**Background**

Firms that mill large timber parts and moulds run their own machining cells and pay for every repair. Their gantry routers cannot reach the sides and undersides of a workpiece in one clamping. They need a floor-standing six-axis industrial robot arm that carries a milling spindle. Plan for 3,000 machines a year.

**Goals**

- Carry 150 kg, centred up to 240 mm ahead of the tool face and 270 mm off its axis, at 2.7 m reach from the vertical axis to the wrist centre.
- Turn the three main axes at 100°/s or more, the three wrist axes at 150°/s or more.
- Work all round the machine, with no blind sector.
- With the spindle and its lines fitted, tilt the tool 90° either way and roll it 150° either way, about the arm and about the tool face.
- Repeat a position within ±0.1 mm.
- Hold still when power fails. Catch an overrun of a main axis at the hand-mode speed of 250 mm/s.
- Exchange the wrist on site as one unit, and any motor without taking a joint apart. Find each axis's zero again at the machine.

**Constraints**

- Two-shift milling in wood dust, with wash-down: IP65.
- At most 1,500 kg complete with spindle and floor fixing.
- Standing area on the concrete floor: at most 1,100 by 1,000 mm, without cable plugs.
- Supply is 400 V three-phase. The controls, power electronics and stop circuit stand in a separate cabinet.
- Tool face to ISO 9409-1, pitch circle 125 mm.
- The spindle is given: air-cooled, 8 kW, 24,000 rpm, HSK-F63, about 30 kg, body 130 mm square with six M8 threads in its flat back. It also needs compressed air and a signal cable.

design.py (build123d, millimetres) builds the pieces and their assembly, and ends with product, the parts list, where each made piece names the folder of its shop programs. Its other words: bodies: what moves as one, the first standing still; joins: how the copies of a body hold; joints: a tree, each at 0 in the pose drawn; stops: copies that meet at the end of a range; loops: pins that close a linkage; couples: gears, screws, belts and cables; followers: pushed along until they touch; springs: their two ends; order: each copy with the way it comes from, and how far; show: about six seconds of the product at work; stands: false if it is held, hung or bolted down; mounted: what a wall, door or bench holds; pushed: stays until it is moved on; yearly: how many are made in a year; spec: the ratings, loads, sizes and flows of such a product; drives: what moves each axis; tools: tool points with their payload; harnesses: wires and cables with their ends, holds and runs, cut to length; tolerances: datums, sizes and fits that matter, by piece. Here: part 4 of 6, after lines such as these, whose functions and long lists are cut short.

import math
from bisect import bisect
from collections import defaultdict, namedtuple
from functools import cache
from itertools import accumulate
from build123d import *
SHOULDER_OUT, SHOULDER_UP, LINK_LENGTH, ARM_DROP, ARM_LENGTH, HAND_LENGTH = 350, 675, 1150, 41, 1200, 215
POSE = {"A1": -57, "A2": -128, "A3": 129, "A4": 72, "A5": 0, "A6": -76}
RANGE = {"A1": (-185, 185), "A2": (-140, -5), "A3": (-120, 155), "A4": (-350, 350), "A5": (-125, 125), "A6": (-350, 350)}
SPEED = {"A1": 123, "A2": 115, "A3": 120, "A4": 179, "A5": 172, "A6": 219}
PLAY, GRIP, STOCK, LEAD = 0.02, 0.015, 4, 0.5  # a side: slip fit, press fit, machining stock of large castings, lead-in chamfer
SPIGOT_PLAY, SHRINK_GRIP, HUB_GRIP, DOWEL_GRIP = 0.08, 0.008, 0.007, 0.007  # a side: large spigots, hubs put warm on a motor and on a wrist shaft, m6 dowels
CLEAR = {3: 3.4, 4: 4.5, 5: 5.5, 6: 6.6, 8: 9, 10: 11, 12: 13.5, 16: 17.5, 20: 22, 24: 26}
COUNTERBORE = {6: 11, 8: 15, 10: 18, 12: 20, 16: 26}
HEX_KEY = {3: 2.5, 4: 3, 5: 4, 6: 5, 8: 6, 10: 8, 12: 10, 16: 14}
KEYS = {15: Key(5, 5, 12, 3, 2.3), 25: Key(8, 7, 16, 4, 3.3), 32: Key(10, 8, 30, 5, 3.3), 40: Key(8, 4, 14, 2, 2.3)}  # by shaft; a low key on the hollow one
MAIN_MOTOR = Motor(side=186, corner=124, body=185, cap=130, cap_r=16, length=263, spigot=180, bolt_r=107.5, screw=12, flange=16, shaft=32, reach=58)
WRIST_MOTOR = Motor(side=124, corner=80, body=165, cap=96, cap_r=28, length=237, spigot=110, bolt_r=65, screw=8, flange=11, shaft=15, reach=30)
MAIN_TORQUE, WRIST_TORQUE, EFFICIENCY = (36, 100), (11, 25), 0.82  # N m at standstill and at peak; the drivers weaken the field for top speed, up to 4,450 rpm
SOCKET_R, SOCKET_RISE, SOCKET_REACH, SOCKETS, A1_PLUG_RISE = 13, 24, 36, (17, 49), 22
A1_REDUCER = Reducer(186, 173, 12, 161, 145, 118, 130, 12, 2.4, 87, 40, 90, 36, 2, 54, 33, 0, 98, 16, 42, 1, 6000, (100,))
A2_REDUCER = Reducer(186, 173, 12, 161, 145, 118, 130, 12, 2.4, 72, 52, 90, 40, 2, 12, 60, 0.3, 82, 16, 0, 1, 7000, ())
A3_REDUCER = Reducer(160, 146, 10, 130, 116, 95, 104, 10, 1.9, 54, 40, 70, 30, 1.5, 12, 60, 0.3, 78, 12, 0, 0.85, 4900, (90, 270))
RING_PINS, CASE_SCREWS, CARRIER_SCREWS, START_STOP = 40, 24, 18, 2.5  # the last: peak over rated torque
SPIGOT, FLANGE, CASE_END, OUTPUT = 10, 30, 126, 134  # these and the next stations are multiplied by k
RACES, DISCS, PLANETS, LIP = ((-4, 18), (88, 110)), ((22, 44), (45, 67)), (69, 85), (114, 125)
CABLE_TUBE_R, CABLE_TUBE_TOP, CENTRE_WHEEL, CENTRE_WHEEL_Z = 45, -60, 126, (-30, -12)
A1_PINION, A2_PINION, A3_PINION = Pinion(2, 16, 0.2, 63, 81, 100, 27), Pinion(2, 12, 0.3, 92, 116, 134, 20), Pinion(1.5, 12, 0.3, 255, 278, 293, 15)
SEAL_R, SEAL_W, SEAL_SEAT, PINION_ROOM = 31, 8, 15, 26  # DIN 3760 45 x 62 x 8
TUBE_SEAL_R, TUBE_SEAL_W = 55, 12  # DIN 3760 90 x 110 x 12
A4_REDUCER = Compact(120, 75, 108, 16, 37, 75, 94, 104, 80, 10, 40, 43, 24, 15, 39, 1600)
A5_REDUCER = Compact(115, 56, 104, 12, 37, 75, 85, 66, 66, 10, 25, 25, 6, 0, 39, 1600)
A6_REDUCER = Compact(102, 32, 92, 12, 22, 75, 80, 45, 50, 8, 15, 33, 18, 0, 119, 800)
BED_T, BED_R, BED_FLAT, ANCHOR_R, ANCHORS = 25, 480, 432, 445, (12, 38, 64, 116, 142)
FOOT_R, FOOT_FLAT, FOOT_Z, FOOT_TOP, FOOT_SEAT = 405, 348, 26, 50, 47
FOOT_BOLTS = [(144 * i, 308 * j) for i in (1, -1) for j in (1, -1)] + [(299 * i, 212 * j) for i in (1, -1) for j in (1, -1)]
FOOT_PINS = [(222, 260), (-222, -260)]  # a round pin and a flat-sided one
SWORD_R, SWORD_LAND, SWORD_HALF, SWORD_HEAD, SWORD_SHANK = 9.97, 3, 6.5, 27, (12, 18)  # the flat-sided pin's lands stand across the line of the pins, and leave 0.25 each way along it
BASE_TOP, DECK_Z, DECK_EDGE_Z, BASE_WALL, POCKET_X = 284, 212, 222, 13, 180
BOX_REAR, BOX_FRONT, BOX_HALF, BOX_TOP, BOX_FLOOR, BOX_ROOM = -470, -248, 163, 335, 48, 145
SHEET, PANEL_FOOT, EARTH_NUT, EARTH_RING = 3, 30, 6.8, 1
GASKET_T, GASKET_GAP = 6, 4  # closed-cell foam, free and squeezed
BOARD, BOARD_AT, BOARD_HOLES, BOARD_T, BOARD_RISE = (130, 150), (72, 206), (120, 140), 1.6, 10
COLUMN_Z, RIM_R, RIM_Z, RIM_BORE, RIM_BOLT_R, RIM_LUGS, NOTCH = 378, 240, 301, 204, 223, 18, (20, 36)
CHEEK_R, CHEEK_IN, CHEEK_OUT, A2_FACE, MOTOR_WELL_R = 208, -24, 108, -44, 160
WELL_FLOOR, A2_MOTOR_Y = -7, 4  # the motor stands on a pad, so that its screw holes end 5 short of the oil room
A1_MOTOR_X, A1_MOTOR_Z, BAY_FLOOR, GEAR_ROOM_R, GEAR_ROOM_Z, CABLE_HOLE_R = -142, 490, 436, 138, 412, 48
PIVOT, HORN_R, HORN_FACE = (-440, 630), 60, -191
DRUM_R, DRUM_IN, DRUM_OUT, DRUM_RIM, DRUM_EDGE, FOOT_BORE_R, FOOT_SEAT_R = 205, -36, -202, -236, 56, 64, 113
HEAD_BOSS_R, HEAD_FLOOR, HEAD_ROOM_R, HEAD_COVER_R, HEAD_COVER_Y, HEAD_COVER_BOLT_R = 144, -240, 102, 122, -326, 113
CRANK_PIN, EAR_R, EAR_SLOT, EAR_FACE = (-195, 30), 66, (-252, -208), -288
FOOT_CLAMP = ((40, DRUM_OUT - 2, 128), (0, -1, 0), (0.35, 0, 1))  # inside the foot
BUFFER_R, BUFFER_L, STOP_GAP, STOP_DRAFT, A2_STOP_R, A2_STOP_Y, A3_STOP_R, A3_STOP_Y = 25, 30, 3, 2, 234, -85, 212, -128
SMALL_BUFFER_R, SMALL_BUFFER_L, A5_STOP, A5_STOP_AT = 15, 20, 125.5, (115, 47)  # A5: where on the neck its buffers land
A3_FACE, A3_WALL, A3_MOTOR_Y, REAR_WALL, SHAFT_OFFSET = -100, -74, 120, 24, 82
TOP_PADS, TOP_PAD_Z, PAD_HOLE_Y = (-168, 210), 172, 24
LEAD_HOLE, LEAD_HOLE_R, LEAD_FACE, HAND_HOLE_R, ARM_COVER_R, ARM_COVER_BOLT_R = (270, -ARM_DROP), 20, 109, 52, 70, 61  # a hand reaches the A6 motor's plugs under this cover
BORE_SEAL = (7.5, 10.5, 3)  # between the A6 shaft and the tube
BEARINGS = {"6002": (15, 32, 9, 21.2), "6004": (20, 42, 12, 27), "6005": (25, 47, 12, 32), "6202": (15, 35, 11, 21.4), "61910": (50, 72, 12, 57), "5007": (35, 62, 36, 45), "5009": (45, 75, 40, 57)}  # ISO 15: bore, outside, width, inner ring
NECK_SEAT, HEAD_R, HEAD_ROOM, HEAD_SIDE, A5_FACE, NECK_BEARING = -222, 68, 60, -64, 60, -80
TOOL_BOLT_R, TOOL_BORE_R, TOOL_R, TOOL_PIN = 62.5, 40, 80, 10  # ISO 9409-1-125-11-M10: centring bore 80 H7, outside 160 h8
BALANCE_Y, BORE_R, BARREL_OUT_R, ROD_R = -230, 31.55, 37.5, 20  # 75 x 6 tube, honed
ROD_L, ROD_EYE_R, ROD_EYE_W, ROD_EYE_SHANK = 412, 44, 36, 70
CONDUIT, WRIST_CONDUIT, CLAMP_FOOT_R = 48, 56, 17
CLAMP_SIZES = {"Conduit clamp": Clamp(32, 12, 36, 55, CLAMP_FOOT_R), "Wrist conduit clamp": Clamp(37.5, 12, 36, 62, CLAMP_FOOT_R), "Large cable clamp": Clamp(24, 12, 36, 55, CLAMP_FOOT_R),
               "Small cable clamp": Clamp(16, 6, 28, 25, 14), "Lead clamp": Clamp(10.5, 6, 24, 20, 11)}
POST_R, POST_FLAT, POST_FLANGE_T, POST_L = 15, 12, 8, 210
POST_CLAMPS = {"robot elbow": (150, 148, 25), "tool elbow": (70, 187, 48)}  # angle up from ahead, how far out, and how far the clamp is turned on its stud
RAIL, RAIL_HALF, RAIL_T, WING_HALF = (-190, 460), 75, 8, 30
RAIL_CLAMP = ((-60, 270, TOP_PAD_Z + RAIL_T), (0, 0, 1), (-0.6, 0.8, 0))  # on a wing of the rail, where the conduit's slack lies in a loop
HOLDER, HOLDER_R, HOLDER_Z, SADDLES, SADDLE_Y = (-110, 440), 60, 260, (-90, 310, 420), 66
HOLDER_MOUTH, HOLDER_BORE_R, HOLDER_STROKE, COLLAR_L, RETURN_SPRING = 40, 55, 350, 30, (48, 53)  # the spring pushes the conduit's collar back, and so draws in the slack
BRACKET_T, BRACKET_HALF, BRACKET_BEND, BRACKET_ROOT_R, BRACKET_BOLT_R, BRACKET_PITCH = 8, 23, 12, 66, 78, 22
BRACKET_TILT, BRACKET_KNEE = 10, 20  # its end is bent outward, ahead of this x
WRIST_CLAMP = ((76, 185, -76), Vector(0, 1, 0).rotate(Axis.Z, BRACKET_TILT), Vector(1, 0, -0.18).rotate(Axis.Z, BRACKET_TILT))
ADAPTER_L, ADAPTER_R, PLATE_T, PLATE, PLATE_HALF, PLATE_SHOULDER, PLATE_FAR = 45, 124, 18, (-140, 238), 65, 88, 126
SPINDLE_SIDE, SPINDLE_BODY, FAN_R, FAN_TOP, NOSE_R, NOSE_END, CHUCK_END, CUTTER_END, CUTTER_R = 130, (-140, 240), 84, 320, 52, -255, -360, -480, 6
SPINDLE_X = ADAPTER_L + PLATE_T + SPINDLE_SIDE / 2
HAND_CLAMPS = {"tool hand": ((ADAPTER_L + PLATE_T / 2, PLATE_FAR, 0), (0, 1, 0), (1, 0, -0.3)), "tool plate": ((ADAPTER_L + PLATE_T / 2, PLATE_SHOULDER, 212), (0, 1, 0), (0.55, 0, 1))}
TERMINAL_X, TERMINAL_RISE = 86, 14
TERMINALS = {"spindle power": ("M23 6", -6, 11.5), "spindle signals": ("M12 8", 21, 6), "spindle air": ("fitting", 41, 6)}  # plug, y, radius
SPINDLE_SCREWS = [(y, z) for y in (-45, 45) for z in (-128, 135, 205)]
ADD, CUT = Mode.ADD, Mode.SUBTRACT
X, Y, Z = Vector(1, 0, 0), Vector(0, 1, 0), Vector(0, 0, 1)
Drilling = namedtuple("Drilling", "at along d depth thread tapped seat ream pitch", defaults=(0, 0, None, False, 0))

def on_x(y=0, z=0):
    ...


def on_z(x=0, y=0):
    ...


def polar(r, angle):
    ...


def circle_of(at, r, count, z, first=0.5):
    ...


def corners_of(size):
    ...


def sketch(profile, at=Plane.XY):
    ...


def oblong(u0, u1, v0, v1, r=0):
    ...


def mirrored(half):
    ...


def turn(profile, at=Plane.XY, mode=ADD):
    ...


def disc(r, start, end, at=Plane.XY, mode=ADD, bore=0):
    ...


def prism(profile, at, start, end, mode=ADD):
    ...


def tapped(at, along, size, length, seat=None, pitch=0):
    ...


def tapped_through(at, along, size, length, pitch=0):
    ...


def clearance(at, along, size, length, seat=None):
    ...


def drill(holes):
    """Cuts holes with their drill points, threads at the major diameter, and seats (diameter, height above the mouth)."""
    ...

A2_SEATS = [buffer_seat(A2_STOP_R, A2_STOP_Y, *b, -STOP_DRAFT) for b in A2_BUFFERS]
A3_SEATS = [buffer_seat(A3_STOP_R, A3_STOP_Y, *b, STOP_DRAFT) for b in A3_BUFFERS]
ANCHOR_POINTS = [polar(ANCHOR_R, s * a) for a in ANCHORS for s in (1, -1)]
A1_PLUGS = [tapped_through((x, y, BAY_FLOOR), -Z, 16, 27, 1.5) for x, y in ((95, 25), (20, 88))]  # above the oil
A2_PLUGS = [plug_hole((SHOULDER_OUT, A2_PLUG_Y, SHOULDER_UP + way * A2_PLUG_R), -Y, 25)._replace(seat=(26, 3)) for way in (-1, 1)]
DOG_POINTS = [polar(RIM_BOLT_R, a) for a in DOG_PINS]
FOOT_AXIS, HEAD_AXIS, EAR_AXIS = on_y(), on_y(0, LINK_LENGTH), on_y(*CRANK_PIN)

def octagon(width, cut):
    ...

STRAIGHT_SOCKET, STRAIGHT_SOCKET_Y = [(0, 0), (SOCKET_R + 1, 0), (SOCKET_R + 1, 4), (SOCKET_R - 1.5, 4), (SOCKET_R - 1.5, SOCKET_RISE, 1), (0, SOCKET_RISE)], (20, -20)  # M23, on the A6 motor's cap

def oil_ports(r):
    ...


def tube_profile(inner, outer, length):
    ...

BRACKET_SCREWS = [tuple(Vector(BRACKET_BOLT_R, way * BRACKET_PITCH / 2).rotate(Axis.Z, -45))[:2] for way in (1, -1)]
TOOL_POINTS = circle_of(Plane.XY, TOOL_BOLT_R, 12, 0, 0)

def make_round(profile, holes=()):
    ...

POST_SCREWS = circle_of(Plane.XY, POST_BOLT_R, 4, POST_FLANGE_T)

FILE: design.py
POST_CLAMP_HOLES = [tapped((*polar(POST_FLAT, angle), z), Vector(polar(-1, angle)), 10, 13, (2 * CLAMP_FOOT_R + 2, 4)) for angle, z, _ in POST_CLAMPS.values()]
POST_HOLES = [clearance(p, -Z, 8, POST_FLANGE_T) for p in POST_SCREWS]
SADDLE_POINTS = [(x, y) for x in SADDLES for y in (-SADDLE_Y, SADDLE_Y)]
RAIL_HOLES = [tapped_through((*p, RAIL_T), -Z, 8, RAIL_T) for p in SADDLE_POINTS] + [tapped_through((*RAIL_CLAMP[0][:2], RAIL_T), -Z, 10, RAIL_T)]


def rail_flat():
    with BuildSketch() as flat:
        *front, rear = oblong(*RAIL, -RAIL_HALF, RAIL_HALF, 15)
        x, y, _ = RAIL_CLAMP[0]
        add(sketch([*front, (x + 2 * WING_HALF, RAIL_HALF, -15), (x + WING_HALF, y + WING_HALF, -20), (x - WING_HALF, y + WING_HALF, -20), (x - 2 * WING_HALF, RAIL_HALF, -15), rear]))
        with Locations([(x, y) for x in TOP_PADS for y in (-PAD_HOLE_Y, PAD_HOLE_Y)]):
            Circle(CLEAR[10] / 2, mode=CUT)
        with Locations((55, 0)):
            RectangleRounded(220, 80, 20, mode=CUT)
    return flat.sketch


def make_dress_rail():
    with BuildPart() as rail:
        extrude(rail_flat(), RAIL_T)
        drill(RAIL_HOLES)
    return rail.part


RAIL_TOP, SADDLE_TOP = TOP_PAD_Z + RAIL_T, HOLDER_Z + HOLDER_R + 2
SPRING_SEATS = HOLDER[0] + HOLDER_MOUTH + COLLAR_L, HOLDER[1] - HOLDER_MOUTH
COLLAR = tube_profile(RETURN_SPRING[0], HOLDER_BORE_R - 0.3, COLLAR_L)


def make_spring_holder():
    at, rear, stop, front = on_x(0, HOLDER_Z), SPRING_SEATS[0] - COLLAR_L, SPRING_SEATS[0] + HOLDER_STROKE, SPRING_SEATS[1]
    with BuildPart() as holder:
        turn([(0, HOLDER[0]), (HOLDER_R - 2, HOLDER[0]), (HOLDER_R - 2, HOLDER[1]), (0, HOLDER[1])], at)
        disc(HOLDER_R, SADDLES[0], 190, at)
        for x in SADDLES:
            prism(oblong(-RAIL_HALF + 1, RAIL_HALF - 1, RAIL_TOP, SADDLE_TOP, 1), Plane.YZ, x - 12, x + 12)
        inner, outer = RETURN_SPRING
        turn([(0, HOLDER[0]), (inner + 8, HOLDER[0]), (inner, rear - 19, -90), (inner, rear), (HOLDER_BORE_R, rear), (HOLDER_BORE_R, stop), (outer + 0.4, stop), (outer + 0.4, front),
              (inner, front), (inner, front + 19, -90), (inner + 8, HOLDER[1]), (0, HOLDER[1])], at, CUT)
        drill([clearance((*p, SADDLE_TOP), -Z, 8, SADDLE_TOP - RAIL_TOP) for p in SADDLE_POINTS])
    return holder.part


def make_clamp(name):
    """A hinged ring on a foot with an M10 stud, which points to -z; the conduit runs along x."""
    c = CLAMP_SIZES[name]
    at, ring, ears = on_x(0, c.rise), c.bore + c.wall, c.bore + 2 * c.wall - 2
    with BuildPart() as clamp:
        turn([(0, -12), (5, -12, LEAD), (5, 0), (c.foot, 0), (c.foot - 2, c.rise - c.bore), (0, c.rise - c.bore)])
        turn([(0, -c.width / 2), (ring, -c.width / 2, -c.wall / 3), (ring, c.width / 2, -c.wall / 3), (0, c.width / 2)], at)
        prism(oblong(-ears, ears, c.rise - c.wall + 1, c.rise + c.wall - 1, c.wall / 3), Plane.YZ, -c.width / 3, c.width / 3)
        disc(c.bore, -c.width, c.width, at, CUT)
    return clamp.part


BRACKET_TOP = WRIST_CLAMP[0][1] - (WRIST_CLAMP[0][0] - BRACKET_KNEE) * math.tan(math.radians(BRACKET_TILT))
BRACKET_HOLES = [tapped_through(WRIST_CLAMP[0], -Vector(WRIST_CLAMP[1]), 10, BRACKET_T)]


def bracket_strip(end):
    """The bracket's strip as it lies on the neck's flange, in y and z: it starts out along the diagonal, between two groups of screws."""
    middle, slant = WRIST_CLAMP[0][2], BRACKET_HALF * math.sqrt(2)
    near, far = (tuple(Vector(BRACKET_ROOT_R, way * BRACKET_HALF).rotate(Axis.Z, -45))[:2] for way in (1, -1))
    with BuildSketch() as strip:
        add(sketch([(*near, -4), (*far, -4), (BRACKET_HALF - middle - slant, middle - BRACKET_HALF, -40), (end, middle - BRACKET_HALF), (end, middle + BRACKET_HALF), (slant - BRACKET_HALF - middle, middle + BRACKET_HALF, -20)]))
        with Locations(BRACKET_SCREWS):
            Circle(CLEAR[8] / 2, mode=CUT)
    return strip.sketch


def make_wrist_bracket():
    along, thick = Vector(polar(1, BRACKET_TILT)), Vector(polar(BRACKET_T, BRACKET_TILT - 90))
    tip, under = Vector(WRIST_CLAMP[0][:2]) + along * BRACKET_HALF, BRACKET_TOP - BRACKET_T
    with BuildPart() as bracket:
        prism([(NECK_SEAT, 0), (NECK_SEAT, BRACKET_TOP, -BRACKET_BEND - BRACKET_T), (BRACKET_KNEE, BRACKET_TOP, -BRACKET_BEND), tuple(tip), tuple(tip + thick),
               (BRACKET_KNEE + BRACKET_T * math.tan(math.radians(BRACKET_TILT / 2)), under, -BRACKET_BEND - BRACKET_T), (NECK_SEAT + BRACKET_T, under, -BRACKET_BEND), (NECK_SEAT + BRACKET_T, 0)], Plane.XY, -150, 0)
        extrude(Plane.YZ * bracket_strip(300), 300, both=True, mode=Mode.INTERSECT)
        drill(BRACKET_HOLES)
    return bracket.part


ADAPTER = [(20, -5, LEAD), (TOOL_BORE_R - PLAY, -5, LEAD), (TOOL_BORE_R - PLAY, 0), (TOOL_R - 4, 0), (ADAPTER_R, ADAPTER_L - 7), (ADAPTER_R, ADAPTER_L, 1), (TOOL_BORE_R - PLAY, ADAPTER_L), (TOOL_BORE_R - PLAY, ADAPTER_L + 5, LEAD), (20, ADAPTER_L + 5, LEAD)]
ADAPTER_SCREWS = [TOOL_POINTS[k] for k in (1, 2, 4, 5, 7, 8, 10, 11)]
ADAPTER_HOLES = [*(clearance(p, Z, 10, ADAPTER_L) for p in ADAPTER_SCREWS), Drilling(TOOL_POINTS[0], Z, TOOL_PIN + 0.2, 14)]  # the spigot centres it, and the pin only clocks it
PLATE_OUTLINE = [(PLATE[0], -PLATE_HALF - 3, -10), (-16, -PLATE_FAR, -20), (40, -PLATE_FAR, -20), (140, -PLATE_SHOULDER, -20), (PLATE[1], -PLATE_SHOULDER, -10), (PLATE[1], PLATE_HALF + 3, -10), (PLATE[0], PLATE_HALF + 3, -10)]
PLATE_HOLES = [*(clearance(p + Z * 7, -Z, 10, 7, (COUNTERBORE[10], PLATE_T - 6)) for p in ADAPTER_SCREWS), *(clearance((z, y, PLATE_T), -Z, 8, PLATE_T) for y, z in SPINDLE_SCREWS),
               *(tapped((z, -y, PLATE_T / 2), Y, 10, 15) for (_, y, z), _, _ in HAND_CLAMPS.values())]
SPINDLE_HOLES = [tapped((-SPINDLE_SIDE / 2, y, z), X, 8, 14) for y, z in SPINDLE_SCREWS]
TERMINAL_BOX = (SPINDLE_SIDE / 2, SPINDLE_SIDE / 2 + 42, -22, 50, -10, 120)
SPINDLE_COVER, SPINDLE_PORTS = (-52, 52, 146, 228), ((-34, -95, 9), (4, -112, 7), (4, -88, 7))  # on the front face: y and z from and to; y, z and radius


def make_spindle_plate():
    with BuildPart() as plate:
        prism(PLATE_OUTLINE, Plane.XY, 0, PLATE_T)
        disc(TOOL_BORE_R, 0, PLATE_T, mode=CUT)
        drill(PLATE_HOLES)
    return plate.part


def make_spindle_body():
    with BuildPart() as spindle:
        prism(octagon(SPINDLE_SIDE, 10), Plane.XY, *SPINDLE_BODY)
        with BuildSketch(Plane.XY.offset(SPINDLE_BODY[0] + 25)):
            with Locations([(-40, y) for y in (-SPINDLE_SIDE / 2, SPINDLE_SIDE / 2)] + [(SPINDLE_SIDE / 2, 34)]):
                Rectangle(8, 8)
        extrude(amount=SPINDLE_BODY[1] - SPINDLE_BODY[0] - 50, mode=CUT)
        for y, z, r in SPINDLE_PORTS:
            disc(r, SPINDLE_SIDE / 2 - 6, SPINDLE_SIDE / 2, on_x(y, z), CUT)
        prism(oblong(-52, -32, -70, 40, 3), Plane.YZ, SPINDLE_SIDE / 2 - 1.5, SPINDLE_SIDE / 2, CUT)
        disc(25 + PLAY, *SPINDLE_BODY, mode=CUT)
        disc(42, -80, 160, mode=CUT)
        drill(SPINDLE_HOLES)
    return spindle.part


def make_spindle_fan():
    with BuildPart() as fan:
        turn([(0, SPINDLE_BODY[1]), (FAN_R, SPINDLE_BODY[1]), (FAN_R, FAN_TOP, -14), (0, FAN_TOP)])
        for r in (20, 34, 48):
            disc(r + 8, FAN_TOP - 6, FAN_TOP, mode=CUT, bore=r)
        with BuildSketch(Plane.XY.offset(SPINDLE_BODY[1] + 10)):
            with PolarLocations(FAN_R, 24):
                Rectangle(4, 6)
        extrude(amount=FAN_TOP - SPINDLE_BODY[1] - 28, mode=CUT)
    return fan.part


def lid_screws(y0, y1, z0, z1, x):
    for y, z, _ in oblong(y0 + 10, y1 - 10, z0 + 10, z1 - 10):
        turn([(0, x - 1), (4, x - 1), (4, x + 2.5, -1.5), (0, x + 2.5)], on_x(y, z))


def make_spindle_cover():
    with BuildPart() as cover:
        prism(oblong(*SPINDLE_COVER, 4), Plane.YZ, SPINDLE_SIDE / 2, SPINDLE_SIDE / 2 + 2)
        lid_screws(*SPINDLE_COVER, SPINDLE_SIDE / 2 + 2)
    return cover.part


def make_terminal_box():
    with BuildPart() as box:
        prism(oblong(*TERMINAL_BOX[2:], 8), Plane.YZ, *TERMINAL_BOX[:2])
        fillet(box.faces().sort_by(Axis.X)[-1].edges(), 4)
        lid_screws(*TERMINAL_BOX[2:], TERMINAL_BOX[1])
        for _, y, r in TERMINALS.values():
            disc(r, TERMINAL_BOX[5] - 2, TERMINAL_BOX[5] + TERMINAL_RISE, on_z(TERMINAL_X, y))
    return box.part


SPINDLE_NOSE = [(25 + PLAY, SPINDLE_BODY[0]), (NOSE_R + 8, SPINDLE_BODY[0]), (NOSE_R + 8, SPINDLE_BODY[0] - 14, 2), (NOSE_R, SPINDLE_BODY[0] - 14), (NOSE_R, NOSE_END, 4), (25 + PLAY, NOSE_END)]
SPINDLE_SHAFT = [(0, NOSE_END + 24), (19, NOSE_END + 24), (19, NOSE_END - 2), (25, NOSE_END - 2), (25, -79.95), (41, -79.95), (41, 159.95), (25, 159.95), (25, 240), (0, 240)]
CHUCK = [(0, NOSE_END + 23), (19 + GRIP, NOSE_END + 23), (19 + GRIP, NOSE_END - 2), (31.5, NOSE_END - 2, 1), (31.5, NOSE_END - 28, 1), (22, NOSE_END - 28), (20, CHUCK_END + 26), (25, CHUCK_END + 26, 1), (25, CHUCK_END, 4), (CUTTER_R, CHUCK_END), (CUTTER_R, CHUCK_END + 45), (0, CHUCK_END + 45)]


def make_cutter():
    with BuildPart() as cutter:
        disc(CUTTER_R, CUTTER_END, CHUCK_END + 45)
        for way in (1, -1):
            prism([(way * 1.5, 0), (way * 8, 0), (way * 8, way * 8), (way * -2, way * 8)], Plane.XY, CUTTER_END, CUTTER_END + 75, CUT)
    return cutter.part


# ---- Standard parts
def make_ring(inner, outer, start, end):
    return make_round(oblong(inner, outer, start, end))


def hexagon(across, start, end, mode=ADD):
    prism([polar(across / math.sqrt(3), 60 * k) for k in range(6)], Plane.XY, start, end, mode)


def make_cap_screw(d, length):
    head = {3: 5.5, 6: 10, 8: 13, 10: 16, 12: 18, 16: 24}[d] / 2
    with BuildPart() as screw:
        turn([(0, -length), (d / 2, -length, min(0.6, d / 10)), (d / 2, 0), (head, 0), (head, d, d / 10), (0, d)])
        hexagon(HEX_KEY[d], 0.45 * d, d, CUT)
    return screw.part


def make_set_screw(d, length):
    with BuildPart() as screw:
        turn([(0, -length), (d / 2, -length, 1), (d / 2, 0), (0, 0)])
        hexagon(d / 2, -d / 3, 0, CUT)
    return screw.part


def make_hex_bolt(d, length, across, head):
    with BuildPart() as bolt:
        turn([(0, -length), (d / 2, -length, 0.6), (d / 2, 0), (0, 0)])
        hexagon(across, 0, head)
    return bolt.part


def make_nut(d, across, height):
    with BuildPart() as nut:
        hexagon(across, 0, height)
        disc(d / 2, 0, height, mode=CUT)
    return nut.part


def make_dowel(d, length, grip=0):
    return make_round([(0, 0), (d / 2 + grip, 0, d / 10), (d / 2 + grip, length, d / 10), (0, length)])


def make_flat_sided_pin():
    """Its head is a diamond, with its two lands toward y, and seats on the bedplate."""
    shank, land = SWORD_SHANK[0] / 2 + SHRINK_GRIP, SWORD_LAND / 2
    with BuildPart() as pin:
        turn([(0, 0), (SWORD_R, 0), (SWORD_R, SWORD_HEAD, 2), (0, SWORD_HEAD)])
        reach = math.sqrt(SWORD_R ** 2 - land ** 2)
        prism(mirrored([(SWORD_HALF, 2), (land, reach), (0, SWORD_R + 2), (-land, reach), (-SWORD_HALF, 2)]), Plane.XY, 0, SWORD_HEAD, Mode.INTERSECT)
        turn([(0, -SWORD_SHANK[1]), (shank, -SWORD_SHANK[1], 1), (shank, 0), (0, 0)])
    return pin.part


def make_key(shaft):
    key = KEYS[shaft]
    with BuildPart() as part:
        with BuildSketch():
            SlotOverall(key.length, key.width)
        extrude(amount=key.height)
    return part.part


def make_retaining_ring(inner, outer, thickness):
    with BuildPart() as ring:
        disc(outer, 0, thickness, bore=inner)
        prism(oblong(0, outer, -1.5, 1.5), Plane.XY, 0, thickness, CUT)
    return ring.part


def make_bearing_ring(name, outer):
    bore, outside, width, between = BEARINGS[name]
    rim, race = (outside / 2, between / 2 + 0.05) if outer else (bore / 2, between / 2)
    return make_round([(rim, 0), (race, 0), (race, width / 2 - 2), (race + 1, width / 2), (race, width / 2 + 2), (race, width), (rim, width)])


def make_lip_seal(shaft_r, bore_r, width):
    return make_round([(shaft_r + 1.5, 0), (bore_r, 0), (bore_r, width), (bore_r - 1.5, width), (bore_r - 1.5, 2), (shaft_r + 2.8, 2), (shaft_r + 2, width - 1), (shaft_r - 0.6, width - 1), (shaft_r - 0.6, width - 2.5)])


def make_output_seal(r):
    return make_lip_seal(r.hub_r, r.race_r, (LIP[1] - LIP[0]) * r.k)


BORE_SEAL_PROFILE = [(BORE_SEAL[0] - 0.2, 0), (BORE_SEAL[1], 0), BORE_SEAL[1:], (BORE_SEAL[0] - 0.2, BORE_SEAL[2]), (BORE_SEAL[0] + 0.8, BORE_SEAL[2] / 2)]  # a lip to each side
BUFFER = [(0, -14), (5, -14, LEAD), (5, 0), (BUFFER_R, 0), (BUFFER_R, BUFFER_L, -5), (0, BUFFER_L)]
SMALL_BUFFER = [(0, -10), (4, -10, LEAD), (4, 0), (SMALL_BUFFER_R, 0), (SMALL_BUFFER_R, SMALL_BUFFER_L, -3), (0, SMALL_BUFFER_L)]
GROMMET = [(7.5, -10), (LEAD_HOLE_R, -10, 1), (LEAD_HOLE_R, 0), (LEAD_HOLE_R + 6, 0), (LEAD_HOLE_R + 6, 5, -2), (7.5, 5)]


def make_o_ring(bore, cord):
    with BuildPart() as ring:
        Torus((bore + cord) / 2, cord / 2)
    return ring.part


def make_screw_plug():
    with BuildPart() as plug:
        turn([(0, -12), (8, -12, 0.8), (8, 0), (10.5, 0), (10.5, 3, LEAD), (0, 3)])
        hexagon(8, -4.5, 3, CUT)
    return plug.part


def make_fitting(thread, length, across, r, height):
    """Anything that is screwed in by a hexagon: burst disc, charging valve, air fitting."""
    with BuildPart() as fitting:
        turn([(0, -length), (thread / 2, -length, LEAD), (thread / 2, 0), (r, 0), (r, height, 1), (0, height)])
        hexagon(across, 0, 7)
    return fitting.part


def make_gauge_cartridge(thread, reach):
    """At rest its spring holds the pin just clear of the other link."""
    with BuildPart() as cartridge:
        turn([(0, 0.5 - reach), (1.5, 2 - reach), (1.5, 4 - reach), (0.38 * thread, 4 - reach), (0.38 * thread, -10), (thread / 2, -10, LEAD), (thread / 2, 0), (6.5, 0), (6.5, 16, 1), (0, 16)])
        hexagon(thread + 5, 0, 7)
    return cartridge.part


def make_pressure_gauge():
    with BuildPart() as gauge:
        turn([(0, -12), (8, -12, LEAD), (8, 12), (31.5, 12, -4), (31.5, 36, 1), (28, 36), (28, 34), (0, 34)])
        hexagon(19, 0, 9)
    return gauge.part


def make_standoff():
    with BuildPart() as standoff:
        hexagon(5.5, 0, BOARD_RISE)
        disc(1.5, -4, 0)
        disc(1.5, 3, BOARD_RISE, mode=CUT)
    return standoff.part


def make_panel_socket(flange, holes, body_size, depth):
    """A flanged socket; the plug comes from +z, the contacts' side reaches through the panel."""
    with BuildPart() as socket:
        with BuildSketch():
            RectangleRounded(*flange, 3)
            with Locations(corners_of(holes)):
                Circle(CLEAR[3] / 2, mode=CUT)
        extrude(amount=4)
        prism(oblong(-body_size[0] / 2, body_size[0] / 2, -body_size[1] / 2, body_size[1] / 2, 10), Plane.XY, -depth, 24)
    return socket.part


# ---- Where each copy stands, and the order of assembly
def at(origin, z_dir, x_dir=None, spin=0):
    return Plane(origin=origin, x_dir=x_dir, z_dir=z_dir).location * Rot(0, 0, spin)


def point(frame, p=(0, 0, 0)):
    return [round(v, 4) for v in (frame * Pos(*p)).position]


def heading(frame, way):
    return [round(v, 7) for v in (frame * Pos(*way)).position - frame.position]


BASE = Pos(0, 0, BED_T)
COLUMN = BASE * Rot(0, 0, POSE["A1"])
SHOULDER = Pos(SHOULDER_OUT, 0, SHOULDER_UP) * Rot(0, POSE["A2"] + 90, 0)
LINK = COLUMN * SHOULDER
ARM = LINK * Pos(0, 0, LINK_LENGTH) * Rot(0, POSE["A3"] - 90, 0)
FOREARM = ARM * Pos(0, 0, -ARM_DROP)
WRIST = FOREARM * Pos(ARM_LENGTH, 0, 0) * Rot(POSE["A4"], 0, 0)
SWING = WRIST * Rot(0, POSE["A5"], 0)
HAND = SWING * Pos(HAND_LENGTH, 0, 0) * Rot(POSE["A6"], 0, 0)
SPINDLE = HAND * Pos(SPINDLE_X, 0, 0)
RETRACTOR = ARM * on_x(0, HOLDER_Z).location
PANEL = BASE * at((BOX_REAR - GASKET_GAP - SHEET, 0, 0), X, Y)
PULL = (SHOULDER * Pos(CRANK_PIN[0], 0, CRANK_PIN[1])).position - Vector(PIVOT[0], 0, PIVOT[1])
CYLINDER = COLUMN * at((PIVOT[0], BALANCE_Y, PIVOT[1]), PULL, Y.cross(PULL))
ROD = CYLINDER * Pos(0, 0, PULL.length - ROD_EYE_SHANK - ROD_L)
FRAMES = {"base": BASE, "column": COLUMN, "link": LINK, "arm": ARM, "wrist": WRIST, "swing": SWING, "hand": HAND}
REDUCERS = dict(zip(POSE, (A1_REDUCER, A2_REDUCER, A3_REDUCER, A4_REDUCER, A5_REDUCER, A6_REDUCER)))
PLACES, BODIES, JOINS, COUPLES, DRIVES, CLAMPS, MOUTHS = defaultdict(list), defaultdict(list, base=[]), [], [], [], {}, {}
JOINTS = [{"name": axis, "type": "hinge", "on": on, "moves": moves, "at": point(FRAMES[moves]), "axis": heading(FRAMES[moves], way), "range": [end - POSE[axis] for end in RANGE[axis]]}
          for axis, on, moves, way in zip(POSE, FRAMES, list(FRAMES)[1:], (Z, Y, Y, X, Y, X))]


def fit(piece, on, *places):
    """Places copies of a piece on a body, and gives their names."""
    names = [f"{piece}-{len(PLACES[piece]) + k + 1}" for k in range(len(places))]
    PLACES[piece] += places
    BODIES[on] += names
    return names


def joined(copies, to, how="press"):  # also for hubs that are shrunk on, and for plain dowels and seals, which grip by their own tolerance and are drawn at nominal size
    JOINS.extend([copy, to, how] for copy in copies)
    return copies


def put(copies, frame, way, travel):
    return {"put": copies, "from": heading(frame, way), "travel": travel}


def put_by(copies, frame, *moves):
    return {"put": copies, "path": [heading(frame, move) for move in moves]}


def aside(name, first, *steps):
    return {"group": name, "steps": [{"put": first}, *steps]}


def screws(d, length, on, frame, points, out):
    return put(fit(f"Screw M{d}x{length}", on, *(frame * at(p, out) for p in points)), frame, out, length + 2)


def screws_from_aside(d, length, on, frame, points, out, sunk=0):
    """Screws round the frame's x axis that are brought in from the side."""
    return [put_by(fit(f"Screw M{d}x{length}", on, frame * at(p, out)), frame, out * (length + sunk + 2), (0, p.Y, p.Z)) for p in points]


def key(shaft, on, frame, z):
    return put(fit(f"Key {KEYS[shaft].width}x{KEYS[shaft].height}", on, frame * at((shaft / 2 - KEYS[shaft].sunk, 0, z), X, Z)), frame, X, 10)


def bearing(size, place, shaft, housing):
    """Both rings; shaft and housing are (body, copy), without a copy where the ring floats."""
    names = []
    for ring, (on, *copy) in (("inner", shaft), ("outer", housing)):
        names += fit(f"Bearing {size} {ring} ring", on, place)
        if copy:
            joined(names[-1:], *copy)
    return names


def sprung_in(piece, on, place, groove):
    """A seal or split guide ring that is worked into the closed groove of that copy."""
    return {"put": joined(fit(piece, on, place), groove), "in_place": "opened"}


def turns(name, on, frame, drive=None, ratio=None, between=None, unit=False):
    """A shaft that turns about its frame's z, geared to another joint."""
    JOINTS.append({"name": name, "type": "hinge", "on": on, "moves": name, "at": point(frame), "axis": heading(frame, Z)})
    if drive:
        COUPLES.append({"follows": name, "drive": drive, "ratio": ratio, "between": between, **({"unit": True} if unit else {})})

def motor(axis, kind, on, frame, rotor, ratio, mouth=1):
    """The parts of one servomotor; the rotor has its own frame. The drive is rated by the weaker of motor and reducer."""
    most = REDUCERS[axis].rated
    m, (rated, peak) = (MAIN_MOTOR, MAIN_TORQUE) if kind == "Main" else (WRIST_MOTOR, WRIST_TORQUE)
    parts = [name for part in ("housing", "stator", "brake", "resolver") for name in fit(f"{kind} motor {part}", on, frame)] + fit(f"{kind} motor rotor", f"{axis} rotor", rotor)
    if mouth:
        places = [frame * at((m.cap / 2, 0, -m.body - back), X, Y * mouth, -A1_PLUG_RISE * (axis == "A1")) for back in SOCKETS]
        MOUTHS[axis] = list(zip(fit(f"{kind} motor socket", on, *places), (place * at((SOCKET_REACH, 0, SOCKET_RISE), X) for place in places)))
    else:
        places = [frame * at((0, y, -m.length), -Z) for y in STRAIGHT_SOCKET_Y]
        MOUTHS[axis] = list(zip(fit("Wrist motor straight socket", on, *places), (place * Pos(0, 0, SOCKET_RISE) for place in places)))
    parts += [name for name, _ in MOUTHS[axis]]
    DRIVES.append({"joint": axis, "by": [parts[1], parts[4]], "rated": min(round(rated * ratio * EFFICIENCY, -1), most), "peak": min(round(peak * ratio * EFFICIENCY, -1), START_STOP * most),
                   "speed": SPEED[axis], "brake": True, **({"with": "A4"} if axis in ("A5", "A6") else {})})  # the A6 motor turns with A5 as well
    return parts


def motor_screws(m, on, frame):
    points = circle_of(Plane.XY, m.bolt_r, 4, -m.flange)
    return screws(m.screw, 35, on, frame, points, -Z) if m is MAIN_MOTOR else screws(m.screw, 25, on, frame, points, -Z) | {"travel": m.length + 20}


def main_reducer(axis, r, case_on, case, carrier_on, angle, sense):
    """The parts of a main reducer whose case stands turned by angle on its carrier, and the frame of its sun. sense: how the case turns with the joint."""
    carrier, crank = case * Rot(0, 0, -angle), RING_PINS * angle
    parts = fit(f"{axis} reducer case", case_on, case) + fit(f"{axis} reducer carrier", carrier_on, carrier)
    parts += fit(f"{axis} main bearing", case_on, *(case * Pos(0, 0, z * r.k) for z, _ in RACES)) + fit(f"{axis} output seal", case_on, case * at((0, 0, LIP[1] * r.k), -Z))
    parts += fit(f"{axis} spigot seal", case_on, case * Pos(0, 0, -4.5))
    for k in range(3):
        place = carrier * Pos(*polar(r.crank_r, 120 * k)) * Rot(0, 0, crank)
        parts += fit(f"{axis} crankshaft", f"{axis} crank {k + 1}", place)
        turns(f"{axis} crank {k + 1}", carrier_on, place, axis, sense * RING_PINS, [parts[-1], parts[0]], unit=True)
    for way, name, (z, _) in zip((1, -1), ("first", "second"), DISCS):
        place = carrier * Pos(*polar(way * r.throw, crank), z * r.k)
        parts += fit(f"{axis} {name} cycloid disc", f"{axis} {name} disc", place)
        turns(f"{axis} {name} disc", f"{axis} crank 1", place * Pos(r.crank_r, 0, 0), f"{axis} crank 1", -1, [parts[-1], f"{axis} crankshaft-1"], unit=True)
        JOINTS[-1]["range"] = sorted(sense * RING_PINS * (POSE[axis] - end) for end in RANGE[axis])  # it turns back on its crank, and so only orbits
    return parts, carrier * Rot(0, 0, meshing(r.planet, crank, 180, r.sun))


def meshing(teeth, spin, toward, mate):
    """How far a gear's mate, which stands at the angle toward, is turned."""
    return toward + 180 - (180 - teeth * (toward - spin)) / mate


def main_drive(axis, on, frame, rotor, ratio, follows, gearing, mate, housing, seal_z, travel):
    """Seal, motor with its pinion, and screws."""
    parts = motor(axis, "Main", on, frame, rotor, ratio)
    pinion = joined(fit(f"{axis} input pinion", f"{axis} rotor", rotor), parts[4])
    turns(f"{axis} rotor", on, frame, follows, gearing, [pinion[0], mate])
    seal = [put(joined(fit("Input seal", on, frame * Pos(0, 0, seal_z)), housing), frame, -Z, 30)] if seal_z else []
    return [*seal, aside(f"{axis} motor", parts, put(pinion, frame, Z, 70)), put([f"@{axis} motor"], frame, -Z, travel), motor_screws(MAIN_MOTOR, on, frame)]


def case_screws(r, length, on, case):
    return screws(r.screw, length, on, case, circle_of(Plane.XY, r.bolt_r, CASE_SCREWS, FLANGE * r.k), Z)


def plugs(holes, on, frame):
    return [put(fit("Screw plug", on, frame * at(h.at, -h.along)), frame, -h.along, 14) for h in holes]


def clamps(table, on, piece="Conduit clamp"):
    steps = []
    for name, (foot, out, along) in table.items():
        place = FRAMES[on] * at(foot, out, along)
        size = "Large cable clamp" if name in ("robot head", "robot elbow") else piece
        copy = fit(size, on, place)
        CLAMPS[name] = {"by": copy[0], "at": point(place, (0, 0, CLAMP_SIZES[size].rise)), "along": heading(place, X)}
        steps.append(put(copy, place, Z, 16))
    return steps


def buffers(seats, on, piece="Buffer"):
    return [put(fit(piece, on, FRAMES[on] * s.location), FRAMES[on], s.z_dir, 16) for s in seats]


def two_stage(r):
    return 1 + RING_PINS * r.planet / r.sun


def base_and_column():
    r, case, frame = A1_REDUCER, COLUMN * at((0, 0, COLUMN_Z), -Z, X), COLUMN * at((A1_MOTOR_X, 0, A1_MOTOR_Z), -Z, -X)
    bed, base, column = fit("Bedplate", "base", Pos(0, 0, 0)), fit("Base", "base", BASE), fit("Column", "column", COLUMN)
    unit, sun = main_reducer("A1", r, "column", case, "base", -POSE["A1"], -1)
    unit += fit("A1 centre gear", "A1 centre gear", sun)
    turns("A1 centre gear", "column", case, "A1", two_stage(r), [unit[-1], unit[1]], unit=True)
    spin = meshing(CENTRE_WHEEL, (case.inverse() * sun).orientation.Z, 180, A1_PINION.teeth)
    spur = CENTRE_WHEEL / A1_PINION.teeth
    return [{"put": bed}, put(fit("Anchor stud", "base", *(Pos(*p, 55) for p in ANCHOR_POINTS)), BASE, Z, 60),
            put(fit("Anchor nut", "base", *(Pos(*p, BED_T) for p in ANCHOR_POINTS)), BASE, Z, 40),
            put(joined(fit("Dowel 20x45", "base", Pos(*FOOT_PINS[0], 2)) + fit("Flat-sided pin", "base", at((*FOOT_PINS[1], BED_T), Z, Vector(FOOT_PINS[0]) - Vector(FOOT_PINS[1]))), bed[0]), BASE, Z, 50),
            aside("base", column, put(joined(fit("Tube seal", "column", COLUMN * at((0, 0, GEAR_ROOM_Z + TUBE_SEAL_W), -Z)), column[0]), case, Z, 60),
                  put(unit, case, Z, 100), case_screws(r, 50, "column", case), *plugs(oil_ports(r), "column", case),
                  put(fit("Stop rim", "column", COLUMN), COLUMN, -Z, 160), put(joined(fit("Hardened dowel 16x50", "column", *(COLUMN * Pos(*p, RIM_Z + 1) for p in DOG_POINTS)), "Stop rim-1"), COLUMN, -Z, 60),
                  put(fit("Stop dog", "column", COLUMN * Pos(0, 0, RIM_Z)), COLUMN, -Z, 90),
                  screws(12, 90, "column", COLUMN, circle_of(Plane.XY, RIM_BOLT_R, RIM_LUGS, RIM_Z), -Z),
                  put(base, BASE, -Z, 150), screws(16, 55, "base", BASE, circle_of(Plane.XY, r.out_r, CARRIER_SCREWS, DECK_Z + 2), -Z)),
            put(["@base"], BASE, Z, 100),
            *(put_by(fit(piece, "base", BASE * Pos(*p, FOOT_SEAT + rise)), BASE, Z * 80, Vector(p)) for piece, rise in (("Washer M24", 0), ("Bolt M24x75", 4)) for p in FOOT_BOLTS),
            *plugs(A1_PLUGS + A2_PLUGS, "column", COLUMN),
            put(joined(fit("Cable liner", "base", BASE * Pos(0, 0, COLUMN_Z - CABLE_TUBE_TOP)), unit[1]), BASE, Z, 620),
            *main_drive("A1", "column", frame, frame * Rot(0, 0, spin + 180), two_stage(r) * spur, "A1 centre gear", -spur, unit[-1], column[0], SEAL_SEAT - SEAL_W, 330)]


def through_scoop(copies, p, lift):
    """They go in by the funnel in the link's foot, and under its hood to their place p."""
    return put_by(copies, LINK, Y * -lift, (-p.X, 0, -p.Z), Z * (10 - FOOT_BORE_R), Y * -150)


def shoulder_and_elbow():
    r2, case2, motor2 = A2_REDUCER, COLUMN * at((SHOULDER_OUT, A2_FACE, SHOULDER_UP), -Y, X), COLUMN * at((SHOULDER_OUT, A2_MOTOR_Y, SHOULDER_UP), -Y, Z)
    r3, case3, motor3 = A3_REDUCER, ARM * at((0, A3_FACE, 0), -Y, X), ARM * at((0, A3_MOTOR_Y, 0), -Y, Z)
    unit2, sun2 = main_reducer("A2", r2, "column", case2, "link", POSE["A2"] + 90, 1)
    unit3, sun3 = main_reducer("A3", r3, "arm", case3, "link", 90 - POSE["A3"], -1)
    return [put(unit2, case2, Z, 60), case_screws(r2, 50, "column", case2),
            *main_drive("A2", "column", motor2, sun2 * Pos(0, 0, A2_FACE - A2_MOTOR_Y), two_stage(r2), "A2 crank 1", -two_stage(r2) / RING_PINS, "A2 crankshaft-1", "Column-1", SEAL_SEAT - SEAL_W, 260),
            put(fit("Link arm", "link", LINK), LINK, -Y, 200), through_scoop(clamps({"robot foot": FOOT_CLAMP}, "link")[0]["put"], Vector(FOOT_CLAMP[0]), 12.5),
            *(through_scoop(fit("Screw M16x50", "link", LINK * at(p, -Y)), p, 52) for p in circle_of(FOOT_AXIS, r2.out_r, CARRIER_SCREWS, DRUM_OUT)), *buffers(A2_SEATS, "link"),
            aside("arm", fit("Arm housing", "arm", ARM), put(joined(fit("Input seal", "arm", case3 * Pos(0, 0, -SPIGOT - SEAL_W)), "Arm housing-1"), case3, Z, 30),
                  put(unit3, case3, Z, 90), case_screws(r3, 45, "arm", case3), *plugs(oil_ports(r3), "arm", case3), *buffers(A3_SEATS, "arm")),
            put(["@arm"], LINK, Y, 120), screws(12, 45, "link", LINK, circle_of(HEAD_AXIS, r3.out_r, CARRIER_SCREWS, HEAD_FLOOR), -Y),
            *main_drive("A3", "arm", motor3, sun3 * Pos(0, 0, A3_FACE - A3_MOTOR_Y), two_stage(r3), "A3 crank 1", -two_stage(r3) / RING_PINS, "A3 crankshaft-1", "Arm housing-1", 0, 310)]
